Our research customers want a full-size walking humanoid, yellow and black, for work on gait and balance. It will walk indoors on level floors beneath a laboratory gantry.

1. Supply 50 robots a year.
2. Provide 25 driven axes: six in each leg, five in each arm, three in the waist. The head may be fixed, and the fingers need not move.
3. Stand no taller than 1,750 mm, be no wider than 600 mm with the arms down, and weigh no more than 70 kg.
4. Carry 2 kg in each hand, held out straight at shoulder height.
5. Bend the hip 90° forward and the knee 115°. Turn the trunk 40° each way and lean it 40° forward.
6. Move the knee at 750°/s, to catch a stumble.
7. Land on one foot at three times the robot's weight, with the knee bent up to 30°.
8. Run for 2 hours at an average of 550 W from an onboard 46.8 V battery. Our chargers give 54.6 V. The battery must come out while the robot hangs, with its arms on.
9. Hang from two slings on a bar 300 mm wide, 500 mm above the lifting points. These must hold a fall caught at three times the robot's weight. The robot may sag into the slings when stopped.
10. Stop by a button on the body and by radio. Both must cut power to the joints and leave the computer running.
11. Look forward with a depth camera, and show a blue status light on the face.
12. Leave no cable loops on the arms or legs that could snag.

The maker is a robotics firm with its own machining, assembly and electronics benches. Its suppliers cover casting, forging, sheet metal, moulding, printing, gear cutting, heat treatment, coating, circuit boards and composites.

---

## What walking asks of each joint

I size for the full 70 kg, which is 687 N, or 2,060 N in a landing. The thigh is 352 mm and the shin 376 mm. Standing height is 53 + 376 + 352 + 150 + 80 + 579 = 1,590 mm.

With the hip above the ankle and the knee at 30°, the knee lies 94 mm off the load line. A landing then asks 2,060 N × 0.094 m = 194 N m.

| Axis | Need, N m | Motor and reduction | Rated / peak, N m |
|---|---|---|---|
| Hip roll | 687 N × 0.082 m = 56, half of the time | 2.2 / 7 N m, 30:1 | 52 / 160 |
| Hip yaw | swings the leg, lifts no weight | 1.4 / 4.5 N m, 30:1 | 32 / 105 |
| Hip pitch, knee | 194 at the knee | 4.4 / 15.5 N m, 16:1 | 65 / 230 |
| Ankle pitch | 687 N × 0.148 m = 102 on the toe edge | two 1.2 N m motors on screws | 28 / 100 |
| Ankle roll | 687 N × 0.055 m = 38 on the foot's edge | the same two | 24 / 85 |
| Waist | about 30 kg × 9.81 × 0.2 m × sin 40° = 38, estimated | 1.4 / 4.5 N m, 50:1 | 40 / 110 |
| Shoulder | 8 for the load, about 7 for the arm | 0.3 / 0.98 N m, 100:1 | 20 / 65 |
| Elbow | 4.2 for the load, about 1 for the forearm | 0.14 / 0.46 N m, 100:1 | 9 / 30 |

The upper arm's yaw and the forearm's twist use the elbow's drive.

## A fast leg has its weight near the hip

| Choice | Alternative | Why it loses |
|---|---|---|
| Two planetary stages, 16:1, for hip pitch and knee | 50:1 strain wave, size 25 | 750°/s needs 6,250 rpm where the set allows 5,600. Its 127 N m repeated peak is below 194. |
| Knee drive 130 mm below the hip, with a rod | Drive at the knee, 352 mm below | Each kilogram there has (352/130)² = 7.3 times the inertia about the hip. |
| Two screw drives in the calf | Two 84 mm hollow drives at the ankle | Their motors and reducers alone weigh 2.15 kg, at the end of the leg. All bought parts of the two screw drives weigh about 1.6 kg, mostly higher up. |
| Cables through hollow arm, waist and upper hip joints | Loops round the joints | Loops can snag. |

Both planetary stages share one 81-tooth ring inside the rotor. Suns and planets all have 27 teeth of module 0.8. The output stage has four planets, so each sun mesh carries 230/4/4/0.0108 = 1.3 kN. Backlash is 0.05 mm a mesh, about 10 minutes of arc at the output.

The hip pitch drive sits outside the hip fork and turns with the thigh. Its torque enters the fork through two 8 mm dowels 40 mm apart: 230/0.040 = 5.8 kN each, or 114 MPa in shear.

## The knee rod near dead centre

Crank and shin lever are both 62 mm, so the knee follows its drive one to one. Over 0 to 130° they stay at least 25° from dead centre. At both ends of travel the rod carries 230/0.062/sin 25° = 8.8 kN.

- The rod's eyes are its weakest section: 8,800/(2 × 4 × 14) = 79 MPa mean. The peak at their bores and its fatigue are still to be worked out.
- Its needle bearings are rated at 20 kN static.
- The crank is held on both sides of the rod. Its inner bearing takes about 5.9 kN of its 10 kN static rating.
- Each knee bearing takes (8.8 + 2.1)/2 = 5.4 kN of 10. The ankle's 85 N m in roll can add 85/0.055 = 1.5 kN. The thigh plate is 7 mm thick, with bosses that make 13 mm there, so the bearing is backed over its whole width.

## An ankle worked from the calf

Each motor turns a ball screw of 5 mm lead: 2π × 1.2 × 0.9/0.005 = 1.36 kN at 90% efficiency. Two rods push the foot 38 mm ahead of the ankle and 34 mm to each side. Moving together they pitch the foot; moving oppositely they roll it. Both motors therefore help on each axis. Each slider rides on two carriages, which take the moment between rod and screw.

## Battery, slings and the stop

Thirteen cells in series give 46.8 V. Five such strings hold 1,170 Wh, enough for 1,170/550 = 2.1 hours. The pack lies in an aluminium cage behind a 4 mm guard plate.

Two M8 swivel eyes stand on the cage top, 50 mm each side of centre. The slings spread by 11°, so with the robot upright each eye takes 2,060/2/cos 11° = 1.05 kN. A sideways fall can put 2,060/cos 11° = 2.1 kN on one eye, and a fall forwards or backwards pulls both towards the robot's back or front. Fixed M8 eyes bear only 1.96 kN, and that only in the plane of their rings. The swivel eyes turn into the pull and bear 300 kg × 9.81 = 2.94 kN in every direction. They stand near the sides of the neck opening, to keep the slings off the head.

Two relays in series cut the drive supply, each through its own contact of the stop button and of the radio stop. The 12 V rail stays on. I leave out joint brakes, since the slings may take the robot.

## Fifty a year: cut metal and printed covers

| Pieces | Material | Process and what it asks |
|---|---|---|
| Leg, pelvis, waist and shoulder links | 7075-T6 | milled; rounded inner corners, faces open to a cutter |
| Arm links, cage base and top | 6061-T6 | milled |
| Drive housings, shields and caps | 6061-T6 | turned, then milled and drilled; round shapes |
| Cage front and back, battery guard, upper arm side plates | 6061-T6, 4 mm; 3 mm in the arm | laser-cut flat |
| Head carrier | 5052-H32, 3 mm | laser-cut, bent once |
| Gears, knee pin, input planet pins | 16MnCr5 | turned; teeth hobbed or broached; case-hardened. The ring's teeth run right through for the broach. |
| Rotor shafts, rotor hub, ankle cross | 42CrMo4 | turned or milled |
| Covers and hands | PA12 | sintered from powder, painted; mostly 2.5 mm walls, 3 mm at the chest |
| Soles | natural rubber | pressed in a mould, for the treads |
| Light lens | acrylic | turned |

Moulded covers would need dozens of tools for 50 or 100 shots each a year. The front chest cover is made in two parts to fit the printer, with a bonded lap under the breast panels and the collar. One thigh plate serves both sides of both legs.

Motors, reducers, bearings, ball screws, guides, battery, computer and camera are bought. The strain wave reducers' cases, the cycloidal hip reducers and the potted stators are made to order.

## Threading, building and opening it

In a hollow joint the wires lie loose between a grommet in the driver board and a tie beyond the joint. They are tied untwisted at mid-range. The leg's cable continues through the hollow hip pin and behind the thigh to the leg drivers. From there the ankle's cable runs down the thigh's inner side and through the hollow knee pin.

Most drives are closed on the bench; those of waist pitch, shoulder roll and elbow get their caps once the cable is through. The roll drives go onto the pelvis, then the legs, waist, cage, head and arms, threading each cable as its joint closes. Each leg is covered as soon as it is on, and the chest before the arms; the pelvis and back covers come last. The armhole trims are parted with the covers, so the back comes off with the arms on. Four guard screws and one plug then free the battery.

## Against the brief

| Need | Verdict |
|---|---|
| 50 a year | Met: no process needs larger batches |
| 25 axes | Met: 12 + 10 + 3 |
| Height, width | Met: 1,590 mm; 2 × (195 + 42 + 329 × sin 5°) = 531 mm, with the arms 5° out to keep the hands off the thigh drives' covers |
| Mass | Met by estimate at 60 kg; weigh the first |
| 2 kg a hand | Joints met: 15 of 20 N m at the shoulder, about 5 of 9 at the elbow. The hold of the fixed fingers is to be tested. |
| Hip, knee | Met: 110° and 130°. Past 100° the thigh must turn out, or the waist lean back, to clear the chest. |
| Trunk | Range met singly: 45° turn, 45° lean. Holding the lean isn't shown: 38 of 40 N m is an estimate, to be worked out from the weighed trunk. At full turn the lean must be held to about 20°. |
| Knee speed | Met at 46.8 V: 860 × 46.8/48 = 839°/s. In proportion 750°/s needs 42 V, or 3.2 V a cell. A nearly flat pack gives less, so the knee motor needs field weakening or a faster winding. |
| Landing | To be tested. The knee needs 194 of its 230 N m, and reaches 230 with the load 18 mm behind the ankle. Hip roll could need 2,060 N × 0.082 m = 169 N m at 70 kg, above its 160, and 145 at 60 kg. The ankle holds a landing only within 100/2,060 = 49 mm of its pitch axis. Above 66 kg the hip roll drive must be stronger; the buyer must be asked whether landings may keep between 49 mm ahead of the ankle and 18 mm behind it. If not, the ankle and knee drives must be stronger too. |
| 2 hours | 2.1 hours by estimate, from a new pack charged to 13 × 4.2 = 54.6 V and run flat; to be tested. A pack that has lost 6% falls short, so a larger one or a replacement date must be agreed. |
| Battery exchange | Met: the pack leaves backwards, 127 mm wide between shoulder drives 132 mm apart |
| Slings | Eyes met: 2.1 of 2.94 kN, in every direction. The cage in a caught fall is to be worked out and tested, and so are the slings' paths, whose middle lines pass the head by only about 10 mm; if they rub, the eyes must stand wider, in a wider neck opening. |
| Stop | Circuit provided; its timing is to be tested |
| Camera, light | Met: both face forward through the visor. Its window cuts the camera's outer lenses off about 25° outwards, and must be matched to their field. |
| Cables | No loop goes round a limb's joint, but short tied lengths lie open at shoulder, elbow, hip, knee and calf; to be tested for snagging. The leg feeds hang in free loops beside the waist. |

These weak spots stay open; the buyer hasn't yet agreed to any limit on use:

- A 90° crouch on both feet asks 343 N × 0.257 m = 88 N m of each knee, above its 65 N m rating, so it must be brief. So must balancing on one leg at 70 kg, which asks about 56 N m of hip roll, rated at 52. Under 64 kg the hip roll keeps to its rating; the time for the crouch must be worked out.
- At 70 kg the toe edge asks 2 N m more than the ankle's peak. At 60 kg it asks 87. The rods' lever also shrinks from 38 mm to about 28 with the foot 50° down and 24 with it 45° up, so the peak holds only near level, and the controller must limit the load beyond.
- Joint limits are in the controller; there are no end stops. A stop cuts the power that holds them, so end stops must be added, first at the knee, whose rod could pass dead centre.
- The waist yoke is the softest link, at an estimated 2° of twist at peak yaw; it must be stiffened, or the controller shown to cope.
- The hip fork's small inner bearing reaches its static rating at peak roll, so a stronger one must go in.
- The temperature of the leg drivers, the fits of the pressed pins and the hardness of the ground knee pins need testing on the first robots.

design.py (build123d, millimetres) builds the pieces and their assembly, and ends with product, the parts list, where each made piece names the folder of its shop programs. Its other words: bodies: what moves as one, the first standing still; joins: how the copies of a body hold; joints: a tree, each at 0 in the pose drawn; loops: pins that close a linkage; couples: gears, screws, belts and cables; order: each copy with the way it comes from, and how far; show: about six seconds of the product at work; yearly: how many are made in a year; spec: the ratings, loads, sizes and flows of such a product; drives: what moves each axis; tools: tool points with their payload; balances: it walks, flies, swims or balances; harnesses: wires and cables with their ends, holds and runs, cut to length. Part 1 of 5:

FILE: design.py
"""Walking humanoid with 25 driven axes, drawn in mid-stride. x is its left, y its back, z up.

Each link is built in the frame of the joint that moves it, as it lies on the left side of the robot standing straight."""

import math
from bisect import bisect
from collections import defaultdict
from contextlib import contextmanager
from dataclasses import dataclass, replace
from functools import cache
from itertools import accumulate

from build123d import *


# ---------------------------------------------------------------- Skeleton
HIP_HEIGHT = 907.5
HIP_X = 82
HIP_DROP = 150  # roll axis to pitch axis
THIGH = 352
SHIN = 376
ANKLE_HEIGHT = 53
WAIST = (0, -35, 80)  # where the three waist axes meet
SHOULDER = (195, 5, 243)
UPPER_ARM = 195
ELBOW_AHEAD = 15  # the elbow axis lies ahead of both arm axes, so that the arm folds

X, Y, Z = Vector(1, 0, 0), Vector(0, 1, 0), Vector(0, 0, 1)
ORIGIN = (0, 0, 0)

# axis: link that carries it, link that it moves, place on the first, direction, range, rated and peak N m, degrees a second
# Ranges are the controller's, without end stops. It also keeps limbs apart: past 100 degrees a thigh must be turned out, or the waist leant back, to pass the chest cover.
TRUNK_AXES = {
    "waist roll": ("pelvis", "waist", WAIST, Y, (-15, 15), 40, 110, 460),
    "waist pitch": ("waist", "spine", ORIGIN, X, (-20, 45), 40, 110, 460),
    "waist yaw": ("spine", "torso", ORIGIN, Z, (-45, 45), 40, 110, 460),
}
LIMB_AXES = {
    "hip roll": ("pelvis", "hip", (HIP_X, 0, 0), -Y, (-25, 45), 52, 160, 460),
    "hip yaw": ("hip", "hip fork", ORIGIN, Z, (-45, 45), 32, 105, 460),
    "hip pitch": ("hip fork", "thigh", (0, 0, -HIP_DROP), X, (-110, 40), 65, 230, 860),
    "knee": ("thigh", "shin", (0, 0, -THIGH), X, (0, 130), 65, 230, 860),
    "ankle pitch": ("shin", "ankle", (0, 0, -SHIN), X, (-45, 50), 28, 100, 750),
    "ankle roll": ("ankle", "foot", ORIGIN, -Y, (-20, 20), 24, 85, 880),
    "shoulder pitch": ("torso", "shoulder", SHOULDER, X, (-170, 60), 20, 65, 435),
    "shoulder roll": ("shoulder", "upper arm", ORIGIN, -Y, (0, 140), 20, 65, 435),
    "arm yaw": ("upper arm", "elbow fork", ORIGIN, Z, (-90, 90), 9, 30, 460),
    "elbow": ("elbow fork", "forearm", (0, -ELBOW_AHEAD, -UPPER_ARM), X, (-125, 0), 9, 30, 460),
    "forearm twist": ("forearm", "hand", (0, ELBOW_AHEAD, 0), Z, (-90, 90), 9, 30, 460),
}
TRUNK_POSE = {"waist roll": -1.5, "waist pitch": 5, "waist yaw": 0}
LIMB_POSE = {
    "hip roll": (1, 1),
    "hip yaw": (-6, -1),
    "hip pitch": (8, -24.5),
    "knee": (35, 25.5),
    "ankle pitch": (-18, -12),
    "ankle roll": (2, -1),
    "shoulder pitch": (-3, 38),
    "shoulder roll": (11.5, 7),
    "arm yaw": (-24, 8),
    "elbow": (-63, -46),
    "forearm twist": (0, 0),
}


# ---------------------------------------------------------------- Sketches and features
FAR = 700  # through all
CLEARANCE = {2: 2.4, 2.5: 2.9, 2.9: 3.4, 3: 3.4, 4: 4.5, 5: 5.5, 6: 6.6}  # ISO 273
COUNTERBORE = {2: 4.4, 2.5: 5.2, 2.9: 6.5, 3: 6.2, 4: 7.8, 5: 9.4, 6: 11}
PITCH = {2: 0.4, 2.5: 0.45, 3: 0.5, 4: 0.7, 5: 0.8, 6: 1}
SCREW_LENGTHS = (5, 6, 8, 10, 12, 14, 16, 18, 20, 22, 25, 30, 35, 40, 45, 50)
LEAD_IN = 0.5
SLIP = 0.03  # off a pilot or spigot
PRESS = 0.03  # on a pressed pin
PIN_FIT = 0.04  # off the hole in light alloy for a ground h6 pin that needles run on
END_PLAY = 0.2  # between a rotor's shoulder and its rear bearing
RACE_FIT = 0.02  # off the N7 seat of a bearing; the k5 journals are drawn at their nominal size
CUP_FIT = 0.03  # off the R6 seat of a drawn cup needle bearing
DOWEL_FIT = 0.02  # on the hole that slips over a dowel
TIE_SPAN = 10  # between the two holes for a cable tie


def disc(d, at=(0, 0)):
    return Face(Wire.make_circle(d / 2, Plane((*at, 0))))


def discs(d, spots):
    return [disc(d, at) for at in spots]


def polar(r, angle, at=(0, 0)):
    return at[0] + r * math.cos(math.radians(angle)), at[1] + r * math.sin(math.radians(angle))


def circle_of(count, d, start=0, at=(0, 0)):
    return [polar(d / 2, start + 360 * k / count, at) for k in range(count)]


def tie_holes(at, across=90):
    return discs(3.3, circle_of(2, TIE_SPAN, across, at))


def joined(arcs):
    """The face inside corners (one point) and arcs (three points), with lines between them."""
    edges = []
    for arc, following in zip(arcs, arcs[1:] + arcs[:1]):
        if len(arc) == 3:
            edges.append(Edge.make_three_point_arc(*arc))
        if (following[0] - arc[-1]).length > 1e-6:
            edges.append(Edge.make_line(arc[-1], following[0]))
    return Face(Wire(edges))


def outline(*corners, r=0):
    """A polygon with corners of radius r; a corner's third number is its own radius."""
    points, arcs = [Vector(*c[:2]) for c in corners], []
    for k, (corner, p) in enumerate(zip(corners, points)):
        radius = corner[2] if len(corner) > 2 else r
        a, b = (points[k - 1] - p).normalized(), (points[(k + 1) % len(points)] - p).normalized()
        half = math.radians(a.get_angle(b)) / 2
        if radius and (a + b).length > 1e-6:
            leg = radius / math.tan(half)
            arcs.append((p + a * leg, p + (a + b).normalized() * (radius / math.sin(half) - radius), p + b * leg))
        else:
            arcs.append((p,))
    return joined(arcs)


def symmetric(*corners, r=0):
    """An outline from its right half."""
    return outline(*corners, *[(-c[0], *c[1:]) for c in reversed(corners) if c[0]], r=r)


def rect(u0, u1, v0, v1, r=0):
    return outline((u0, v0), (u1, v0), (u1, v1), (u0, v1), r=r)


def belt(*wheels, grow=0):
    """The outline of a belt round wheels (u, v, radius), given counter-clockwise."""
    normals = []
    for (u, v, r), (u2, v2, r2) in zip(wheels, wheels[1:] + wheels[:1]):
        normals.append(math.degrees(math.atan2(v2 - v, u2 - u) - math.acos((r - r2) / math.hypot(u2 - u, v2 - v))))
    arcs = []
    for k, (u, v, r) in enumerate(wheels):
        sweep = (normals[k] - normals[k - 1]) % 360
        arcs.append(tuple(Vector(*polar(r + grow, normals[k - 1] + sweep * f, (u, v))) for f in ((0, 0.5, 1) if r + grow else (0,))))
    return joined(arcs)


def slab(axis, start, end, *faces, mode=Mode.ADD):
    """Extrudes sketches along X (drawn in y, z), Y (in x, z), Z (in x, y) or the normal of a plane."""
    if isinstance(axis, Plane):
        plane, axis = axis, axis.z_dir
    else:
        plane = Plane.YZ if axis == X else Plane.XZ if axis == Y else Plane.XY
    extrude([Pos(axis * min(start, end)) * (plane * face) for face in faces], abs(end - start), dir=axis, mode=mode)


def cut(axis, start, end, *faces):
    slab(axis, start, end, *faces, mode=Mode.SUBTRACT)


def pierce(axis, *faces):
    cut(axis, -FAR, FAR, *faces)


def trim(axis, face):
    slab(axis, -FAR, FAR, face, mode=Mode.INTERSECT)


def turned(*profile, on=Plane.XY, mode=Mode.ADD):
    """Revolves a profile of (diameter, z) about the normal of a plane; a third number is a chamfer."""
    points, corners = [Vector(c[0] / 2, c[1]) for c in profile], []
    for k, (corner, p) in enumerate(zip(profile, points)):
        neighbours = points[k - 1], points[(k + 1) % len(points)]
        corners += [(p + (q - p).normalized() * corner[2],) for q in neighbours] if len(corner) > 2 else [(p,)]
    revolve(on * (Plane.XZ * joined(corners)), Axis(on.origin, on.z_dir), mode=mode)


def tube(bore, d, start, end):
    turned((bore, start), (d, start), (d, end), (bore, end))


def bore(d, mouth, way, depth):
    """A reamed or bored seat with a lead-in."""
    turned((0, 0), (d + 2 * LEAD_IN, 0), (d, LEAD_IN), (d, depth), (0, depth), on=Plane(mouth, z_dir=way), mode=Mode.SUBTRACT)


def drill(d, mouths, way, depth):
    add([Solid.make_cylinder(d / 2, depth, Plane(mouth, z_dir=way)) for mouth in mouths], mode=Mode.SUBTRACT)


def spots(axis, level, places):
    """Points of a sketch at a level along X, Y or Z."""
    return tuple(Vector(level, u, v) if axis == X else Vector(u, level, v) if axis == Y else Vector(u, v, level) for u, v in places)


def pairs(*places):
    return [(side * u, v) for u, v in places for side in (1, -1)]


@dataclass(frozen=True)
class Bolts:
    """A pattern of screws, in metal with medium threadlocker: where their heads bear, the way these face, and the thickness that they clamp."""

    size: float
    heads: tuple
    out: Vector
    grip: float
    kind: str = "ISO4762"
    engaged: float = 1.5  # diameters of thread, at least

    @property
    def length(self):
        return next(n for n in ((9.5, 13, 16) if self.kind == "TAPPING" else SCREW_LENGTHS) if n >= self.grip + self.engaged * self.size - 1e-6)

    def moved(self, place):
        heads = tuple((place * Pos(head)).position for head in self.heads)
        return Bolts(self.size, heads, (place * Pos(self.out)).position - place.position, self.grip, self.kind, self.engaged)

    def mirrored(self):
        *heads, out = (Vector(-v.X, v.Y, v.Z) for v in (*self.heads, self.out))
        return Bolts(self.size, tuple(heads), out, self.grip, self.kind, self.engaged)

    def clear(self, sunk=0):
        """Clearance holes, counterbored if the heads are sunk."""
        drill(CLEARANCE[self.size], self.heads, -self.out, self.grip)
        if sunk:
            drill(COUNTERBORE[self.size], self.heads, self.out, sunk)

    def tap(self, depth=None):
        """Tapped holes three pitches deeper than the screws, or pilot holes in plastic."""
        d, spare = (2.3, 1.5) if self.kind == "TAPPING" else (self.size, 3 * PITCH[self.size] + 0.5)
        drill(d, [head - self.out * self.grip for head in self.heads], -self.out, depth or self.length - self.grip + spare)

    def threads(self, depth):
        ends = [(head - self.out * self.grip, head - self.out * (self.grip + depth)) for head in self.heads]
        return [{"male": False, "d": self.size, "pitch": PITCH[self.size], "from": list(a), "to": list(b)} for a, b in ends]


@dataclass(frozen=True)
class Dowels:
    """Dowel pins across a joint: where they cross it, the way they stand out of the piece that holds them, and how deep they sit in it."""

    d: float
    length: float
    feet: tuple
    out: Vector
    depth: float

    def moved(self, place):
        feet = tuple((place * Pos(foot)).position for foot in self.feet)
        return replace(self, feet=feet, out=(place * Pos(self.out)).position - place.position)

    def mirrored(self):
        *feet, out = (Vector(-v.X, v.Y, v.Z) for v in (*self.feet, self.out))
        return replace(self, feet=tuple(feet), out=out)

    def press(self, depth=None):
        drill(self.d - PRESS, self.feet, -self.out, depth or self.depth + 1.5)

    def slip(self, depth=None):
        drill(self.d + DOWEL_FIT, self.feet, self.out, depth or self.length - self.depth + 1.5)


def mirrored(piece):
    with BuildPart() as part:
        add(piece)
        mirror(about=Plane.YZ, mode=Mode.REPLACE)
    return part.part


def ring(inside, d, start, end):
    with BuildPart() as part:
        tube(inside, d, start, end)
    return part.part


# ---------------------------------------------------------------- Sculpted bodies
def section(z, half, front, back, n):
    """The outline at height z, from front to back and half wide to each side. n: 2 an ellipse, 5 nearly square."""
    edges = []
    for side in (1, -1):
        turns = [k * math.pi / 400 for k in range(401)]
        across = [abs(math.sin(t)) ** (2 / n) if 0 < k < 400 else 0 for k, t in enumerate(turns)]
        along = [math.copysign(abs(math.cos(t)) ** (2 / n), math.cos(t)) for t in turns]
        fine = [Vector(side * half * a, (front + back) / 2 + side * (back - front) / 2 * b, z) for a, b in zip(along, across)]
        run = [0, *accumulate((b - a).length for a, b in zip(fine, fine[1:]))]
        marks = [(bisect(run, s := run[-1] * k / 12) - 1, s) for k in range(1, 12)]
        points = [fine[0], *(fine[i] + (fine[i + 1] - fine[i]) * ((s - run[i]) / (run[i + 1] - run[i])) for i, s in marks), fine[-1]]
        ways = [Y * (way * side * run[-1] / 12) for way in (1, -1)]
        edges.append(Edge.make_spline(points, ways, parameters=list(range(13)), scale=False))
    return Wire(edges)


def even(rows, count):
    """Rows at even steps, on curves that pass through the given ones and never overshoot them."""
    steps = [math.hypot(b[0] - a[0], max(abs(v - u) for u, v in zip(a[1:4], b[1:4]))) for a, b in zip(rows, rows[1:])]
    rates = [[(v - u) / h for u, v in zip(a, b)] for a, b, h in zip(rows, rows[1:], steps)]
    slopes = [rates[0], *([2 * p * q / (p + q) if p * q > 0 else 0 for p, q in zip(a, b)] for a, b in zip(rates, rates[1:])), rates[-1]]
    out = []
    for i in range(count):
        s, k = i * sum(steps) / (count - 1), 0
        while k < len(steps) - 1 and s > steps[k]:
            s, k = s - steps[k], k + 1
        t, h = s / steps[k], steps[k]
        weights = (1 + 2 * t) * (1 - t) ** 2, t * t * (3 - 2 * t), t * (1 - t) ** 2 * h, t * t * (t - 1) * h
        out.append([sum(w * v for w, v in zip(weights, values)) for values in zip(rows[k], rows[k + 1], slopes[k], slopes[k + 1])])
    return out


@cache
def body(rows, wall=0, shut=(False, False), count=20):
    """A smooth solid through rows (z, half width, front, back, n). With wall: the room inside it, which runs past an end that isn't shut."""
    low, high = rows[0][0], rows[-1][0]
    bottom, top = [wall if end else -bool(wall) for end in shut]
    inside = [(z + bottom - (bottom + top) * (z - low) / (high - low), half - wall, front + wall, back - wall, n) for z, half, front, back, n in rows]
    return Solid.make_loft([section(*row) for row in even(inside, count)])


@cache
def shell(rows, wall, shut=(False, False), count=20):
    return body(rows, count=count) - body(rows, wall, shut, count)


# ---------------------------------------------------------------- Standard parts
BEARINGS = {"6800": (10, 12.9, 19, 5), "6801": (12, 14.9, 21, 5), "6802": (15, 17.9, 24, 5), "6803": (17, 19.9, 26, 5), "6804": (20, 23.8, 32, 7),
            "RA6008": (60, 68, 76, 8), "30-6": (6, 10, 17, 9)}  # bore, between the rings, outside, width
HEADS = {"ISO4762": {2: (3.8, 2, 1.5), 2.5: (4.5, 2.5, 2), 3: (5.5, 3, 2.5), 4: (7, 4, 3), 5: (8.5, 5, 4), 6: (10, 6, 5)},
         "ISO7380": {3: (5.7, 1.65, 2), 4: (7.6, 2.2, 2.5), 5: (9.5, 2.75, 3), 6: (10.5, 3.3, 4)},
         "TAPPING": {2.9: (5.5, 2.4, 2)}}  # across, high, key


def hexagon(flats):
    return outline(*circle_of(6, flats / math.cos(math.pi / 6)))


def screw(kind, size, length):
    across, high, key = HEADS[kind][size]
    crown = [(across, high, size / 10)] if kind == "ISO4762" else [(across, high / 5), (0.8 * across, 0.7 * high), (1.3 * key, high)]
    with BuildPart() as part:
        turned((0, -length), (size, -length, size / 8), (size, 0), (across, 0), *crown, (0, high))
        cut(Z, 0.45 * high, high, hexagon(key))
    return part.part


def set_screw(size, length):
    with BuildPart() as part:
        turned((0, -length), (size, -length, size / 8), (size, 0), (0, 0))
        cut(Z, -0.6 * size, 0, hexagon(size / 2))
    return part.part


def inner_ring(name):
    inside, between, _, width = BEARINGS[name]
    with BuildPart() as part:
        turned((inside, 0, 0.3), (between, 0), (between, width), (inside, width, 0.3))
    return part.part


def outer_ring(name):
    _, between, outside, width = BEARINGS[name]
    with BuildPart() as part:
        turned((between + 0.1, 0), (outside, 0, 0.3), (outside, width, 0.3), (between + 0.1, width))
    return part.part


def dowel(d, length):
    with BuildPart() as part:
        turned((0, 0), (d, 0, 0.4), (d, length, 0.4), (0, length))
    return part.part


def nut(size, flats, high):
    with BuildPart() as part:
        slab(Z, 0, high, hexagon(flats))
        pierce(Z, disc(size))
    return part.part


# ---------------------------------------------------------------- Hollow drives in four sizes, cycloidal at the hips and strain wave elsewhere
# The strain wave units hold high-torque cup sets: size 14 and size 17 at 100:1, and size 25 at 50:1. These are 28.5, 32.5 and 37 long with their couplings,
# and bear 11, 51 and 72 N m on average and 36, 70 and 127 at every start and stop. The wave generators sit straight on the rotor shafts.
# Their cases, the cycloidal units and the potted stators are made to order for these flanges
BOARD = 1.6
PILOT_HEIGHT = 2
DOWEL, DOWEL_HEIGHT = 3, 3
CAP_WALL = 1.5
POST = 7
PEG = 3  # on a stator: it clocks the phase pins while the glue cures
CUSHION, CUSHION_SQUEEZED = 1, 0.8  # rubber washers between a stub cap and its driver
IDLER_BEARING = "6801"
WAVE_GENERATOR = 8.5  # long
PIN_ANGLE, INNER_SOCKET_ANGLE = 240, 120  # from the outer socket


@dataclass(frozen=True)
class Drive:
    """A hollow drive along z: output face at z = 0, cap at the far end, outer socket toward +x."""

    name: str
    d: float
    nose: float  # pilot of the fixed side
    flange: float  # output flange
    circle: float  # its bolt circle
    flange_screw: float
    case_screw: float
    gear: float  # length of the reducer
    neck: float  # length of its nose
    case: float  # its outside
    stator: tuple  # outside, bore, length
    rotor_bore: float
    bearing: str
    cable_way: tuple  # bore and outside of the tube that shields the cable
    pilot: float
    socket: float  # width of the window for the plug
    eyelet: float  # hole for the grommet in the driver
    cup: bool = False  # strain wave
    shift: float = 0  # of the motor's pieces, where they are those of a shorter drive

    shaft = property(lambda s: BEARINGS[s.bearing][0])
    plate = property(lambda s: (s.neck - s.case_screw - 3, s.neck))  # faces of the link that carries the case
    wave = property(lambda s: 2 * s.flange_screw + 2)
    cam = property(lambda s: s.gear - 3.5 - WAVE_GENERATOR if s.cup else s.wave)  # where the reducer's input begins
    motor = property(lambda s: s.gear + 3.5)
    rear = property(lambda s: s.motor + s.stator[2])
    rim = property(lambda s: s.rear + 4.2)  # of the shield
    board = property(lambda s: s.rear + 11)
    length = property(lambda s: s.rear + 23.5)
    mouths = property(lambda s: ((s.d / 2 - 2.5, 0), polar(s.d / 2 - (17.7 if s.d < 80 else 18.2), INNER_SOCKET_ANGLE)))  # of the two sockets
    posts = property(lambda s: circle_of(3, s.d - 10.5, 60))
    pins = property(lambda s: [polar(4 * k, PIN_ANGLE + 90, polar(s.stator[0] / 2 - 2.5, PIN_ANGLE)) for k in (-1, 0, 1)])
    peg = property(lambda s: (0, (s.stator[0] + s.stator[1]) / 4))
    case_circle = property(lambda s: s.d - 2 * s.case_screw - 1)
    case_bolts = property(lambda s: Bolts(s.case_screw, spots(Z, s.plate[0], circle_of(6, s.case_circle, 30)), -Z, s.gear - s.plate[0]))
    unit_bolts = property(lambda s: Bolts(2.5, spots(Z, s.gear - 4, circle_of(2, s.case_circle)), -Z, 4))  # keep the drive shut when it is off the robot
    cap_bolts = property(lambda s: Bolts(2.5, spots(Z, s.length - 4.5, s.posts), Z, 16))

    def flange_bolts(self, grip):
        return Bolts(self.flange_screw, spots(Z, -grip, circle_of(6, self.circle, 30)), -Z, grip)


SMALL = Drive("Arm", 60, 44, 34, 25, 3, 3, 34, 16, 60, (42, 25, 13), 18, "6801", (7, 8.4), 14, 14, 6, cup=True)
MEDIUM = Drive("Shoulder", 68, 52, 42, 31, 4, 3, 37, 20, 68, (50, 30, 15), 22, "6801", (7, 8.4), 14, 14, 6, cup=True)
LARGE = Drive("Waist", 84, 64, 52, 40, 5, 4, 24, 12, 84, (68, 42, 26), 30, "6803", (11, 13), 20, 23, 8)
TRUNK = replace(LARGE, gear=46, case=85, cup=True, shift=46 - LARGE.gear)
HEAVY = Drive("Hip", 100, 80, 66, 52, 5, 4, 26, 12, 100, (84, 53, 30), 38, "6803", (11, 13), 20, 23, 8)


def flats(s, play):
    """What the two driving flats take off a rotor shaft."""
    return [rect(side * (s.shaft / 2 - 0.5 - play), side * s.shaft, -s.shaft, s.shaft) for side in (1, -1)]


def reducer_case(s):
    with BuildPart() as part:
        turned((s.flange + 0.1, 1), (s.nose - SLIP, 1, LEAD_IN), (s.nose - SLIP, s.plate[1]), (s.case, s.plate[1], 0.3), (s.case, s.gear, 0.3),
               (s.nose, s.gear, LEAD_IN), (s.nose, s.gear - 3), (s.flange + 0.1, s.gear - 3))
        s.case_bolts.clear()
        s.unit_bolts.clear(sunk=s.gear)
    return part.part


def reducer_output(s):
    inside, outside = s.cable_way
    with BuildPart() as part:
        turned((inside, -PILOT_HEIGHT, 1.5), (s.pilot - SLIP, -PILOT_HEIGHT, LEAD_IN), (s.pilot - SLIP, 0), (s.flange, 0), (s.flange, s.gear - 3.5),
               (s.flange - 1.6, s.gear - 3.5), (s.flange - 1.6, s.wave - 1), (outside, s.wave - 1), (outside, s.rear + 9.5), (inside, s.rear + 9.5, 0.4))
        s.flange_bolts(0).tap(s.wave - 1.5)
        slab(Z, -DOWEL_HEIGHT, 0, disc(DOWEL, (s.circle / 2, 0)))
    return part.part


def reducer_input(s):
    with BuildPart() as part:
        tube(0, s.flange - 1.8, s.cam, s.gear - 3.5)
        pierce(Z, disc(s.shaft + SLIP) - flats(s, 0))
    return part.part


def drive_housing(s):
    seat = BEARINGS[s.bearing][2] - RACE_FIT
    with BuildPart() as part:
        turned((seat - 3, s.gear - 2.5), (s.nose - SLIP, s.gear - 2.5, LEAD_IN), (s.nose - SLIP, s.gear), (s.d, s.gear, 0.3), (s.d, s.rear + 3, 0.3),
               (s.stator[0], s.rear + 3, LEAD_IN), (s.stator[0], s.motor), (seat, s.motor, LEAD_IN), (seat, s.motor - 5), (seat - 3, s.motor - 5))
        s.case_bolts.tap(3 * s.case_screw)
        s.unit_bolts.tap()
        s.cap_bolts.tap()
        drill(PEG + 0.1, [(*s.peg, s.motor)], -Z, PEG + 0.5)
    return part.part


def stator(outside, inside, start, end, peg, pins, pin_d, pin_end):
    """Wound and potted; its three phase pins are soldered into the driver."""
    with BuildPart() as part:
        turned((inside, start), (outside - 0.05, start, 1), (outside - 0.05, end), (inside, end))
        slab(Z, end, pin_end, *discs(pin_d, pins))
        slab(Z, start - PEG, start, disc(PEG, peg))
    return part.part


def drive_stator(s):
    return stator(*s.stator[:2], s.motor, s.rear, s.peg, s.pins, 1.5, s.board + 3)


def drive_rotor(s):
    with BuildPart() as part:
        turned((s.rotor_bore, s.motor + 2.5, LEAD_IN), (s.stator[1] - 1, s.motor + 2.5), (s.stator[1] - 1, s.rear - 2), (s.rotor_bore, s.rear - 2))
    return part.part


def drive_shaft(s):
    way, collar, seat = s.shaft - 3, s.shaft + 2.6, s.rotor_bore - 0.05
    with BuildPart() as part:
        turned((way, s.cam), (s.shaft, s.cam, 0.3), (s.shaft, s.motor), (collar, s.motor), (collar, s.motor + 1), (s.rotor_bore + 3, s.motor + 1),
               (s.rotor_bore + 3, s.motor + 2.5), (seat, s.motor + 2.5), (seat, s.rear - 2, LEAD_IN), (collar, s.rear - 2), (collar, s.rear + 0.5 - END_PLAY),
               (s.shaft, s.rear + 0.5 - END_PLAY), (s.shaft, s.rear + 7.7, 0.3), (way, s.rear + 7.7))
        cut(Z, s.cam, s.gear - 3.5, *flats(s, SLIP / 2))
    return part.part


def drive_shield(s):
    seat, spigot, pilot = BEARINGS[s.bearing][2] - RACE_FIT, s.stator[0] - 2 * SLIP, s.d - 2 * CAP_WALL - 2 * SLIP
    with BuildPart() as part:
        turned((seat, s.rear + 0.5, LEAD_IN), (spigot, s.rear + 0.5, LEAD_IN), (spigot, s.rear + 3), (s.d, s.rear + 3), (s.d, s.rim), (pilot, s.rim),
               (pilot, s.rear + 6.5, 0.3), (seat - 3, s.rear + 6.5), (seat - 3, s.rear + 5.5), (seat, s.rear + 5.5))
        slab(Z, s.rear + 6.5, s.board, *discs(POST - 1, s.posts))
        s.cap_bolts.clear()
        pierce(Z, *discs(3.1, s.pins))
    return part.part


def rotor_target(shaft):
    """Its rim passes 1 mm under the solder tails of the sockets."""
    with BuildPart() as part:
        turned((shaft + SLIP, 0), (shaft + 2.6, 0), (shaft + 2.6, 1.4), (shaft + 19, 1.4), (shaft + 19, 2.6), (shaft + 11, 2.6), (shaft + 11, 2.1), (shaft + SLIP, 2.1))
    return part.part


def output_target(s):
    return ring(s.cable_way[1] + SLIP, s.shaft + 8, 0, 1.5)


def drive_board(s):
    with BuildPart() as part:
        tube(s.eyelet, s.d - 4, 0, BOARD)
        pierce(Z, *discs(2.7, s.posts), *discs(1.7, s.pins))
    return part.part


def driver_grommet(s, bundle):
    """Grips the wires where they leave the drive's tube: it keeps them off the tube's mouth, and their twist off the plug."""
    neck, top = s.eyelet + 0.08, BOARD + 0.5
    with BuildPart() as part:
        turned((bundle, -0.8, 0.4), (s.eyelet + 3, -0.8), (s.eyelet + 3, 0), (neck, 0), (neck, BOARD), (s.eyelet + 1.5, BOARD), (s.eyelet + 0.5, top), (bundle, top, 1))
    return part.part


def cap_pocket(s, r, boss=POST / 2 + 0.5, blend=4.5):
    """The room in a cap: a circle less three bosses."""
    post = math.hypot(*s.posts[0])
    spread = math.degrees(math.acos(((r - blend) ** 2 + post**2 - (boss + blend) ** 2) / (2 * (r - blend) * post)))
    arcs = []
    for angle, spot in zip((60, 180, 300), s.posts):
        sides = []
        for turn in (angle - spread, angle + spread):
            centre, wall = Vector(*polar(r - blend, turn)), Vector(*polar(r, turn))
            foot = centre + (Vector(*spot) - centre).normalized() * blend
            sides.append((wall, centre + (wall + foot - centre * 2).normalized() * blend, foot))
        arcs += [sides[0], (sides[0][2], Vector(*polar(post - boss, angle)), sides[1][2]), sides[1][::-1],
                 tuple(Vector(*polar(r, angle + turn)) for turn in (spread, 60, 120 - spread))]
    return joined(arcs)


def drive_cap(s, idler=False):
    """Slips over the shield; three bosses clamp the driver on the shield's posts.

    A joint in a fork has a stub for its second bearing. That cap stands on the shield's rim, so that no load passes through the driver."""
    roof, room = s.length - CAP_WALL, s.d - 2 * CAP_WALL
    skirt, boss = (s.rim, s.board + BOARD + CUSHION_SQUEEZED) if idler else (s.rim + 0.2, s.board + BOARD)
    with BuildPart() as part:
        turned((room, skirt), (s.d, skirt), (s.d, s.length, 0.8), (0, s.length), (0, boss), (room, boss))
        cut(Z, boss, roof, cap_pocket(s, room / 2))
        cut(Z, s.rear, roof, rect(s.d / 2 - 5, s.d, -s.socket / 2, s.socket / 2))
        s.cap_bolts.clear(sunk=5)
        if idler:
            turned((0, s.length), (14.6, s.length), (14.6, s.length + 1), (12, s.length + 1), (12, s.length + 5.5, LEAD_IN), (0, s.length + 5.5))
    return part.part


def case_seat(s, plane):
    """In a link: the bore and bolt circle for the case of a drive."""
    bore(s.nose, plane.origin + plane.z_dir * s.plate[1], -plane.z_dir, s.plate[1] - s.plate[0])
    drill(CLEARANCE[s.case_screw], s.case_bolts.moved(plane.location).heads, plane.z_dir, s.plate[1] - s.plate[0])


FLANGE_GRIP = {3: 3.5, 4: 3.8, 5: 4.5, 6: 5.5}


def flange_seat(s, plane, thick):
    """In a link: the pilot bore, dowel hole and sunk bolt circle for the output of a drive."""
    grip = FLANGE_GRIP[s.flange_screw]
    bore(s.pilot, plane.origin, -plane.z_dir, thick)
    s.flange_bolts(grip).moved(plane.location).clear(sunk=thick - grip)
    drill(DOWEL + SLIP, [plane.origin + plane.x_dir * (s.circle / 2)], -plane.z_dir, thick)


@dataclass(frozen=True)
class Mount:
    """Where a drive lies about its joint's centre, and which link carries its case."""

    size: Drive
    face: tuple
    inward: Vector
    socket: Vector
    dowel: Vector
    on_child: bool = False
    ratio: int = 50

    case = property(lambda m: Plane(m.face, m.socket, m.inward))
    output = property(lambda m: Plane(m.face, m.dowel, m.inward))


MOUNTS = {
    "waist roll": Mount(TRUNK, (0, 93, 0), Y, -Z, Z),
    "waist pitch": Mount(TRUNK, (44, 0, 0), -X, Y, -Z),
    "waist yaw": Mount(TRUNK, (0, 0, 54), Z, -Y, -X, on_child=True),
    "hip roll": Mount(HEAVY, (0, 58, 0), Y, X.rotate(Axis.Y, -120), -Z, ratio=30),
    "hip yaw": Mount(LARGE, (0, 0, -55), Z, Vector(*polar(1, 210)), X, ratio=30),
    "shoulder pitch": Mount(MEDIUM, (-50, 0, 0), -X, -Y, -Y, ratio=100),
    "shoulder roll": Mount(MEDIUM, (0, 51, 0), -Y, -Z, X, on_child=True, ratio=100),
    "arm yaw": Mount(SMALL, (0, 0, -140), Z, Vector(*polar(1, 240)), X, ratio=100),
    "elbow": Mount(SMALL, (-47, 0, 0), X, Vector(0, *polar(1, -30)), -Z, on_child=True, ratio=100),
    "forearm twist": Mount(SMALL, (0, 0, -112), Z, Vector(*polar(1, 60)), X, ratio=100),
}

# ---------------------------------------------------------------- Planetary leg drive for hip pitch and knee
# Two greased stages of 4:1 share one ring gear inside the rotor. The 230 N m peak takes 15.5 N m of the motor, and puts 1.3 kN
# on each of the four output meshes: 320 MPa at the root, 1200 MPa on the flank.
MODULE, SUN, PLANET = 0.8, 27, 27
ANNULUS = SUN + 2 * PLANET
STAGE_RATIO = 1 + ANNULUS // SUN
BACKLASH = 0.025  # off each gear: 0.05 a mesh, 10 minutes of arc at the output. The flanks are honed to this after hardening
ORBIT = MODULE * (SUN + PLANET)  # circle of the planet pins
OUTPUT_PLANETS, INPUT_PLANETS = 4, 3
LEG_RACE = (4, 12)  # faces of the output bearing
CARRIER_GAP, OUTPUT_GEARS, SHIM = (14, 30.2), (14.6, 29.6), 0.5
CARRIER_BACK, INPUT_CARRIER, INPUT_GEARS = 34, (34.4, 39.4), (39.5, 47.5)
SPLINE_D = 22
PINION_SHAFT, PINION_FLATS, PINION_BEARING_Z = 10, 8.5, 8.5
LEG_D, LEG_NOSE, LEG_PILOT, ANNULUS_PILOT = 122, 92, 20 - PIN_FIT, 94
LEG_STATOR = (110, 86, 18, 51)  # outside, bore, from, to
LEG_MAGNETS = (76, 85, 20, 49)  # bore, outside, from, to
LEG_FACE_X = 40  # output faces, from the middle of the leg
LEG_SHOULDER, LEG_REAR_BEARING_Z, LEG_RIM, LEG_HUB_END, LEG_BOARD_Z, LEG_BOARD_D = 9, 51.5, (55, 57.5), 59.5, 61, 96
LEG_PINS = [polar(5 * k, 270, polar(44, 180)) for k in (-1, 0, 1)]
LEG_PEG = polar(51, 30)
LEG_POSTS = [polar(41, side * angle) for angle in (70, 140) for side in (1, -1)]
LEG_LAND = (-28, -14, 34)  # under the driver's six transistors: from x, to x, half length
GAP_PAD, GAP_PAD_SQUEEZED = 1, 0.8
LEG_CASE_BOLTS = Bolts(5, spots(Z, LEG_SHOULDER - 2.5, circle_of(6, 104)), -Z, 2.5)
LEG_CASE_DOWELS = Dowels(5, 12, spots(Z, LEG_SHOULDER, circle_of(2, 104, 90)), -Z, 6)
LEG_FLANGE_BOLTS = Bolts(6, spots(Z, -5, circle_of(4, 44, 28) + circle_of(4, 44, 62)), -Z, 5)
LEG_FLANGE_DOWEL = Dowels(4, 12, spots(Z, 0, [polar(14, 45)]), -Z, 7)
ANNULUS_FLANGE, ANNULUS_HOLES = 14.8, circle_of(12, 84, 15)
ANNULUS_BOLTS = Bolts(3, spots(Z, ANNULUS_FLANGE, ANNULUS_HOLES[1:6] + ANNULUS_HOLES[7:]), Z, ANNULUS_FLANGE - LEG_RACE[1])
ANNULUS_DOWELS = Dowels(4, 12, spots(Z, LEG_RACE[1], ANNULUS_HOLES[::6]), Z, 8.5)
CARRIER_POSTS = circle_of(OUTPUT_PLANETS, 50, 45)
CARRIER_BOLTS = Bolts(4, spots(Z, CARRIER_GAP[1] + 1.5, CARRIER_POSTS), Z, 1.5, "ISO7380")
LEG_SHIELD_BOLTS = Bolts(3, spots(Z, LEG_RIM[1], circle_of(4, 116)), Z, LEG_RIM[1] - LEG_RIM[0])
LEG_BOARD_BOLTS = Bolts(2.5, spots(Z, LEG_BOARD_Z + BOARD, LEG_POSTS), Z, BOARD)


def teeth(count, tip, root, thinner):
    """Involute teeth of 20 degrees, the first on +x; tip and root in modules from the pitch circle."""
    pitch = MODULE * count / 2
    base = pitch * math.cos(math.radians(20))

    def half(r):
        roll, own = math.acos(min(base / r, 1)), math.radians(20)
        return math.degrees(math.pi / 2 / count - thinner / 2 / pitch + math.tan(own) - own - math.tan(roll) + roll)

    low, high = pitch - root * MODULE, pitch + tip * MODULE
    start = max(low, base)
    flank, arcs = (start, 0.6 * start + 0.4 * high, high), []
    for k in range(count):
        rising, falling = [[Vector(*polar(r, 360 * k / count + side * half(r))) for r in (low, *flank)] for side in (-1, 1)]
        tooth = [tuple(rising[1:]), tuple(falling[:0:-1])]
        arcs += [(rising[0],), *tooth, (falling[0],)] if low < base else tooth
    return joined(arcs)


def make_leg_housing():
    """The output bearing slips into its H7 seat, and stands a little proud for the ring gear to clamp it."""
    outside, _, floor, _ = LEG_STATOR
    seat, face = BEARINGS["RA6008"][2] + RACE_FIT, LEG_RACE[1] - RACE_FIT
    with BuildPart() as part:
        turned((71, 2), (LEG_NOSE - SLIP, 2, LEAD_IN), (LEG_NOSE - SLIP, LEG_SHOULDER), (LEG_D, LEG_SHOULDER, LEAD_IN), (LEG_D, LEG_RIM[0], 0.3), (outside, LEG_RIM[0], LEAD_IN),
               (outside, floor), (ANNULUS_PILOT, floor, LEAD_IN), (ANNULUS_PILOT, face), (seat, face, LEAD_IN), (seat, LEG_RACE[0]), (71, LEG_RACE[0]))
        LEG_CASE_BOLTS.tap(floor - LEG_SHOULDER)
        LEG_CASE_DOWELS.press(floor - LEG_SHOULDER)
        ANNULUS_BOLTS.tap(10)
        ANNULUS_DOWELS.press(10)
        LEG_SHIELD_BOLTS.tap()
        drill(PEG + 0.1, [(*LEG_PEG, floor)], -Z, floor - LEG_SHOULDER)
    return part.part


def annulus_teeth():
    return teeth(ANNULUS, 1.25, 0.9, -BACKLASH)


def make_ring_gear():
    foot, start, end = LEG_RACE[1], OUTPUT_GEARS[0], INPUT_GEARS[1] + 0.5
    with BuildPart() as part:
        turned((71, foot), (ANNULUS_PILOT - SLIP, foot, LEAD_IN), (ANNULUS_PILOT - SLIP, ANNULUS_FLANGE), (77, ANNULUS_FLANGE, 0.5), (77, 18, LEAD_IN), (72, 18, 0.5), (72, end, LEAD_IN),
               (60, end), (60, start), (71, start))
        ANNULUS_BOLTS.clear()
        ANNULUS_DOWELS.slip()
        pierce(Z, annulus_teeth())
    return part.part


def planet_gear(start, end, cup):
    with BuildPart() as part:
        slab(Z, start, end, teeth(PLANET, 1, 1.25, BACKLASH))
        bore(cup - CUP_FIT, (0, 0, end), -Z, end - start)
    return part.part


def make_output_planet_gear():
    return planet_gear(*OUTPUT_GEARS, 14)


def make_input_planet_gear():
    return planet_gear(*INPUT_GEARS, 12)


def make_sun_gear():
    """Floats between the output planets, so that they share the load. Its teeth run on, turned down, as the spline of the input carrier."""
    with BuildPart() as part:
        slab(Z, OUTPUT_GEARS[0], INPUT_CARRIER[1], teeth(SUN, 1, 1.25, BACKLASH))
        cut(Z, *INPUT_CARRIER, disc(2 * SPLINE_D) - disc(SPLINE_D))
        pierce(Z, disc(12))
    return part.part


def pinion_flats(play):
    return [rect(side * (PINION_FLATS - play) / 2, side * PINION_SHAFT, -PINION_SHAFT, PINION_SHAFT) for side in (1, -1)]


def make_input_pinion():
    """The rotor's shaft: it runs through the sun gear to a bearing in the planet carrier."""
    shoulder, start, end = PINION_BEARING_Z + BEARINGS["6800"][3], INPUT_GEARS[0] + 0.1, LEG_MAGNETS[3]
    with BuildPart() as part:
        turned((0, PINION_BEARING_Z), (PINION_SHAFT, PINION_BEARING_Z, 0.3), (PINION_SHAFT, shoulder), (11.7, shoulder), (11.7, end), (PINION_SHAFT - SLIP, end),
               (PINION_SHAFT - SLIP, LEG_HUB_END - 2, 0.3), (0, LEG_HUB_END - 2))
        cut(Z, end, LEG_HUB_END, *pinion_flats(SLIP))
        slab(Z, start, end, teeth(SUN, 1, 1.25, BACKLASH))
        pierce(Z, disc(4.5))
    return part.part


def make_planet_carrier():
    journal, floor = BEARINGS["RA6008"][0] - RACE_FIT, CARRIER_GAP[0]
    with BuildPart() as part:
        turned((0, -PILOT_HEIGHT), (LEG_PILOT - SLIP, -PILOT_HEIGHT, LEAD_IN), (LEG_PILOT - SLIP, 0), (journal, 0, LEAD_IN), (journal, LEG_RACE[1]), (65, LEG_RACE[1]), (65, floor), (0, floor))
        slab(Z, *CARRIER_GAP, *discs(11, CARRIER_POSTS))
        bore(BEARINGS["6800"][2] - RACE_FIT, (0, 0, floor), -Z, floor - PINION_BEARING_Z)
        cut(Z, PINION_BEARING_Z - 1, floor, disc(16))
        CARRIER_BOLTS.tap()
        LEG_FLANGE_BOLTS.tap(12)
        LEG_FLANGE_DOWEL.press()
        drill(10 - PIN_FIT, spots(Z, floor, circle_of(OUTPUT_PLANETS, ORBIT)), -Z, floor)
        drill(DOWEL - PRESS, [(0, 0, floor)], -Z, 20)
    return part.part


def make_clamp_ring():
    """Pressed onto the planet carrier against the bearing's inner ring; the link that is bolted on backs it."""
    inside = BEARINGS["RA6008"][0] - RACE_FIT - 2 * PRESS
    with BuildPart() as part:
        turned((inside, 0), (65, 0, 0.3), (65, LEG_RACE[0]), (inside, LEG_RACE[0], 0.3))
    return part.part


def make_carrier_plate():
    with BuildPart() as part:
        turned((24, CARRIER_GAP[1]), (61, CARRIER_GAP[1], 0.3), (61, CARRIER_BACK, 0.3), (24, CARRIER_BACK, LEAD_IN))
        CARRIER_BOLTS.clear(sunk=3)
        pierce(Z, *discs(10 + DOWEL_FIT, circle_of(OUTPUT_PLANETS, ORBIT)))
    return part.part


def carrier_spline():
    return teeth(SUN, 0.45, 0.8, -BACKLASH / 2)


def make_input_carrier():
    low, high = INPUT_CARRIER
    with BuildPart() as part:
        turned((0, low), (58, low, 0.3), (58, high, 0.3), (0, high))
        pierce(Z, carrier_spline(), *discs(8 - PRESS, circle_of(INPUT_PLANETS, ORBIT)))
    return part.part


def make_input_planet_pin():
    foot, neck = INPUT_CARRIER[0] + 0.2, INPUT_GEARS[1] + 0.1
    with BuildPart() as part:
        turned((0, foot), (8, foot, 0.3), (8, neck), (14, neck), (14, neck + 1, 0.3), (0, neck + 1))
    return part.part


def hub_bore():
    return (disc(PINION_SHAFT) - pinion_flats(0)).face()


def make_rotor_hub():
    """A cup over the ring gear: the magnet ring is bonded on its whole length, against a shoulder."""
    inside, _, start, end = LEG_MAGNETS
    seat, shoulder = inside - 0.05, LEG_REAR_BEARING_Z - END_PLAY
    with BuildPart() as part:
        turned((0, end), (73, end), (73, start), (seat, start, LEAD_IN), (seat, end), (80, end), (80, end + 2, 0.3), (17.6, end + 2), (17.6, shoulder), (15, shoulder),
               (15, LEG_HUB_END, 0.3), (0, LEG_HUB_END))
        pierce(Z, hub_bore())
    return part.part


def make_leg_shield():
    """Its land takes the heat of the driver's bridge through a gap pad."""
    seat, spigot, start, (rim, back) = 24 - RACE_FIT, LEG_STATOR[0] - 2 * SLIP, LEG_REAR_BEARING_Z, LEG_RIM
    with BuildPart() as part:
        turned((seat, start, LEAD_IN), (30, start), (30, rim - 1.5), (spigot, rim - 1.5, LEAD_IN), (spigot, rim), (LEG_D, rim), (LEG_D, back), (21, back), (21, start + 5), (seat, start + 5))
        slab(Z, back, LEG_BOARD_Z - GAP_PAD_SQUEEZED, rect(-36, LEG_LAND[1], -LEG_LAND[2], LEG_LAND[2], 2))
        slab(Z, back, LEG_BOARD_Z, *discs(POST - 1, LEG_POSTS))
        LEG_BOARD_BOLTS.tap(8)
        LEG_SHIELD_BOLTS.clear()
        pierce(Z, *discs(3.8, LEG_PINS))
    return part.part


def make_gap_pad():
    (start, end, half), land = LEG_LAND, LEG_BOARD_Z - GAP_PAD_SQUEEZED
    with BuildPart() as part:
        slab(Z, land, land + GAP_PAD, rect(start, end, -half, half, 2))
    return part.part


def make_leg_driver():
    with BuildPart() as part:
        slab(Z, 0, BOARD, disc(LEG_BOARD_D))
        pierce(Z, *discs(2.7, LEG_POSTS), *discs(2.4, LEG_PINS))
    return part.part


def leg_flange_seat(plane, thick):
    bore(LEG_PILOT, plane.origin, -plane.z_dir, min(thick, 12))
    LEG_FLANGE_BOLTS.moved(plane.location).clear(sunk=thick - LEG_FLANGE_BOLTS.grip)
    LEG_FLANGE_DOWEL.moved(plane.location).slip()


# ---------------------------------------------------------------- Pelvis and hips
PELVIS_Y = (63, 70, 86)  # front face, seat of the drives, back of the middle block
LEG_FEED_HOLE, GROMMET_HOLE = (61, 66), 12.5
HUB_Y, HUB_SIZE = 90, (60, -44, 22)  # the inertial sensor's board: underside; width, lower and upper edge
HUB_BOLTS = Bolts(2.5, spots(Y, HUB_Y + BOARD, pairs((26, 18), (26, -40))), Y, BOARD)
PELVIS_COVER_BOLTS = Bolts(3, spots(Y, PELVIS_Y[2] + 3, pairs((34, 36), (38, -43))), Y, 3)


def make_pelvis():
    front, seat, back = PELVIS_Y
    hips, waist = pairs((HIP_X, 0)), (0, WAIST[2])
    with BuildPart() as part:
        slab(Y, front, seat, belt((HIP_X, 0, 51), (*waist, 44), (-HIP_X, 0, 51)))
        slab(Y, seat, back, symmetric((62, -51), (62, 40), (30, 72)))
        pierce(Y, *discs(GROMMET_HOLE, pairs(LEG_FEED_HOLE)))
        cut(Y, seat, back, *discs(HEAVY.d + 1, hips), disc(TRUNK.case + 1, waist))
        for x, z in hips:
            case_seat(HEAVY, Plane((x, MOUNTS["hip roll"].face[1], z), X, Y))
        case_seat(TRUNK, Plane(Pos(WAIST) * MOUNTS["waist roll"].case.location))
        slab(Y, back, HUB_Y, *discs(POST - 1, [(p.X, p.Z) for p in HUB_BOLTS.heads]))
        cut(Y, seat, back, rect(-20, 20, -40, 26, 8))
        HUB_BOLTS.tap()
        PELVIS_COVER_BOLTS.tap()
    return part.part


CRADLE_R, CRADLE_TIE = 47, (22.5, 13)


def make_hip_cradle():
    """On the roll drive's output; the yaw drive stands in it."""
    roll, yaw = MOUNTS["hip roll"], MOUNTS["hip yaw"]
    back, (bottom, floor) = roll.face[1], [yaw.face[2] + z for z in LARGE.plate]
    with BuildPart() as part:
        slab(Z, bottom, 34, belt((0, 0, CRADLE_R), (34, back, 0), (-34, back, 0)))
        trim(X, outline((-50, bottom), (back, bottom), (back, 34), (back - 10, 34), (back - 10, -10, 10.5), (10, -10, 12), (-25, -33, 12), (-50, -33)))
        cut(Z, floor, 34, disc(LARGE.d + 1))
        pierce(Y, *[outline((side * 16, 34), (side * 46, 8), (side * 46, 34)) for side in (1, -1)])
        case_seat(LARGE, yaw.case)
        flange_seat(HEAVY, roll.output, 10)
        for at, across in zip(pairs(CRADLE_TIE), (120, 60)):
            cut(Y, back - 10, back, *tie_holes(at, across))
            cut(Y, back - 2, back, belt(*[(*hole, 2.2) for hole in circle_of(2, TIE_SPAN, across, at)]))
        drill(COUNTERBORE[5], [head for head in HEAVY.flange_bolts(10).moved(roll.output.location).heads if head.Z < 1], -Y, 20)
    return part.part


FORK_X = (28, LEG_FACE_X)  # faces of the cheeks
FORK_TOP = HIP_DROP + MOUNTS["hip yaw"].face[2]  # the fork is built about the pitch axis
FORK_PLATE, FORK_HALF, FORK_R, FORK_RABBET = 14, 28, 32, 4
FORK_LUG = (24, 66)  # inner face and lower edge of the lug that carries the outer cheek
FORK_BOLTS = Bolts(6, spots(X, FORK_X[1] - 3, pairs((21, FORK_TOP - 7), (8, FORK_TOP - 7))), X, 5)
LUG_BOLTS = Bolts(6, spots(X, FORK_X[1] - 4.5, pairs((8, FORK_LUG[1] + 8))), X, 3.5, engaged=1.3)
FORK_DOWELS = Dowels(8, 16, spots(X, FORK_X[0] + FORK_RABBET, pairs((20, FORK_LUG[1] + 8))), X, 8)  # they bear the pitch torque, 5.8 kN each at its peak
HIP_CAP_BOLTS = Bolts(3, spots(X, -FORK_X[1] - 3, circle_of(3, 50, 30)), -X, 3, "ISO7380")


def fork_cheek_outline():
    return belt((0, 0, FORK_R), (FORK_HALF, FORK_TOP, 0), (-FORK_HALF, FORK_TOP, 0))

def edge_holes(x):
    """Three small holes in the front and in the rear edge of a cheek."""
    for side in (1, -1):
        drill(2.6, spots(Y, side * FORK_R, [(x, z) for z in (-6, 0, 6)]), Y * -side, 4)


def cross_pockets():
    """Four pockets that leave a cross of ribs."""
    sides = [outline((side * 23, 47), (side * 23, 79), (side * 4, 63), r=2.5) for side in (1, -1)]
    return [symmetric((19, 43), (0, 59), r=2.5), symmetric((0, 67), (19, 83), r=2.5), *sides]


def make_hip_fork():
    """Top plate, lug and inner cheek; the leg's cable runs down a groove in the cheek and into the hollow hip pin."""
    inside, outside = FORK_X
    under, (lug, edge) = FORK_TOP - FORK_PLATE, FORK_LUG
    with BuildPart() as part:
        slab(X, -outside, inside + FORK_RABBET, fork_cheek_outline())
        pierce(Y, outline((-inside, -50), (50, -50), (50, edge), (lug, edge), (lug, under, 4.5), (-inside, under, 4.5)))
        flange_seat(LARGE, Plane((0, 0, FORK_TOP), X, Z), FORK_PLATE + 4.5)
        FORK_BOLTS.tap()
        LUG_BOLTS.tap(12)
        FORK_DOWELS.press(12)
        bore(32 - RACE_FIT, (-inside, 0, 0), -X, 7)
        cut(X, -outside, -inside, disc(27), rect(-4.5, 4.5, 20, 37, 4.4))
        cut(X, -inside - 5, -inside, rect(-6.5, 6.5, 19, edge - 0.5, 6.4))
        cut(X, -outside, -outside + 3, *cross_pockets())
        cut(X, -outside, -inside, *discs(3.3, pairs((14, 38), (21, 34))))
        edge_holes(-(inside + outside) / 2)
        for side in (1, -1):
            drill(3.3, spots(Y, side * FORK_R, pairs((12, FORK_TOP - FORK_PLATE / 2))), Y * -side, 8)
        HIP_CAP_BOLTS.tap(12)
    return part.part


def make_hip_cheek():
    """Outer cheek, on the output of the hip pitch drive."""
    inside, outside = FORK_X
    with BuildPart() as part:
        slab(X, inside, outside, fork_cheek_outline())
        cut(X, inside, inside + FORK_RABBET, rect(-50, 50, FORK_LUG[1] - 0.2, FORK_TOP))
        FORK_BOLTS.clear(sunk=3)
        LUG_BOLTS.clear(sunk=4.5)
        FORK_DOWELS.slip()
        leg_flange_seat(Plane((outside, 0, 0), Z, X), outside - inside)
        cut(X, outside - 5, outside, rect(-21, 21, 37, 62, 6))
        pierce(X, *discs(4.5, [polar(47, angle) for angle in range(72, 109, 12)]))
        edge_holes((inside + outside) / 2)
    return part.part


def make_hip_cap():
    face = -FORK_X[1]
    dome = (0, 0, 20), (0, 30, 9)
    with BuildPart() as part:
        slab(X, face - 3, face, belt((0, 0, 30), (0, 30, 11)))
        slab(X, face - 17, face - 3, belt(*dome))
        slab(X, face - 18, face - 17, disc(38))
        cut(X, face - 15.5, face, belt(*dome, grow=-2))
        cut(X, face - 18, face - 15, *discs(2.4, circle_of(4, 28, 45)))
        HIP_CAP_BOLTS.clear()
    return part.part


DRUM_WEB = 7


def make_hip_pin():
    with BuildPart() as part:
        turned((14, -DRUM_WEB, 1), (20 + PRESS, -DRUM_WEB, LEAD_IN), (20 + PRESS, DRUM_WEB), (23.5, DRUM_WEB), (23.5, FORK_X[0]), (20, FORK_X[0]),
               (20, FORK_X[0] + 8, LEAD_IN), (14, FORK_X[0] + 8, 1))
    return part.part


# ---------------------------------------------------------------- Thigh
THIGH_X = (24, 31)  # faces of the side plates
CRANK_DROP = 130  # hip pitch axis to the knee drive
CRANK, CRANK_LEAD = 62, 25  # crank and shin lever; their angle from dead centre with the knee straight
ROD_WIDTH, ROD_PIN, ROD_CUP = 14, 16, (22, 12)  # the rod bears 8.8 kN at the peak torque and the ends of the range
NEEDLE = (20, 28, 13)  # journal, outside and width of the RNA4902 bearings at knee and crank
KNEE_BOSS = 47
KNEE_SEAT_X = tuple((sum(THIGH_X) + side * NEEDLE[2]) / 2 for side in (-1, 1))  # faces of a plate's boss, flush with the knee's bearing
KNEE_CAP_BORE = NEEDLE[1] - 2  # the caps lap the bearings' rings
THRUST_RING = (NEEDLE[0] + 0.2, 35)  # bore and outside
POD_PLATE_X = (LEG_FACE_X + 2, LEG_FACE_X + LEG_SHOULDER)
POD_R = 65
CRANK_HOLE = 66  # passes the crank in the outer plate, and holds its second bearing in the inner one
CRANK_X = (-16, 20)  # over both webs
CRANK_BEARING_X = CRANK_X[0] - 1
TIE_HOLE = (31, -104)
POD_WAY = (45, -CRANK_DROP / 2)  # cable way between the two drives
DRUM_BOLTS = Bolts(5, spots(X, THIGH_X[1], [(-2, -47), (24, -47), (11, -62)]), X, 7, "ISO7380")
SPACER_BOLTS = Bolts(5, spots(X, THIGH_X[1], [(12, -204), (8, -240), (4, -276)]), X, 7, "ISO7380")
POD_PLATE_BOLTS = Bolts(6, spots(X, THIGH_X[0], pairs((28, -82), (28, -178))), -X, 7, "ISO7380")
# Dowels line up the bearings on both sides of hip, crank and knee
DRUM_DOWELS = Dowels(5, 12, spots(X, THIGH_X[0], [(-2, -62), (24, -62)]), X, 6)
SPACER_DOWELS = Dowels(5, 12, spots(X, THIGH_X[0], [(6, -258)]), X, 6)
POD_DOWEL_HOLES = pairs((15, -76), (15, -184))  # each leg uses one diagonal
POD_PLATE_DOWELS = Dowels(5, 12, spots(X, THIGH_X[1], POD_DOWEL_HOLES[::3]), -X, 6)
KNEE_CAP_BOLTS = Bolts(2.5, spots(X, KNEE_SEAT_X[1] + 2, circle_of(3, 39, 30, (0, -THIGH))), X, 2)
KNEE_INDEX = 6  # a pin stands out behind the inner cap, this far from the boss
KNEE_INDEX_PIN = Dowels(4, 28, spots(Y, 23, [(-KNEE_SEAT_X[1] - KNEE_INDEX, -THIGH)]), Y, 8)
THIGH_COVER_BOLTS = Bolts(3, spots(X, THIGH_X[1] + 6.5, [(-24, -222), (-18, -270)]), X, 6.5, "ISO7380")
THIGH_COVER_TOP_BOLT = Bolts(3, spots(X, THIGH_X[1] + 6.5, [(-36, -104)]), X, 6.5, "ISO7380")
POD_BOLTS = Bolts(3, spots(X, POD_PLATE_X[1] + 40, pairs((59, -CRANK_DROP / 2))), X, 40)


def places(bolts):
    """Where a pattern of screws along X lies in a sketch."""
    return [(head.Y, head.Z) for head in bolts.heads]


def pod_outline(r):
    return belt((0, 0, r), (0, -CRANK_DROP, r))


def make_thigh_drum():
    with BuildPart() as part:
        slab(X, -22, 22, belt((0, 0, 34), (-2, -62, 7), (24, -62, 7)))
        slab(X, -THIGH_X[0], THIGH_X[0], belt((-2, -47, 6.5), (-2, -62, 6.5), (24, -62, 6.5), (24, -47, 6.5)))
        for side in (1, -1):
            cut(X, side * DRUM_WEB, side * 22, disc(60), rect(14, 40, -24, -10))
        bore(20, (-DRUM_WEB, 0, 0), X, 2 * DRUM_WEB)
        bore(20, (DRUM_WEB, 0, 0), -X, DRUM_WEB)
        DRUM_BOLTS.tap()
        DRUM_BOLTS.mirrored().tap()
        DRUM_DOWELS.press(2 * THIGH_X[0])
    return part.part
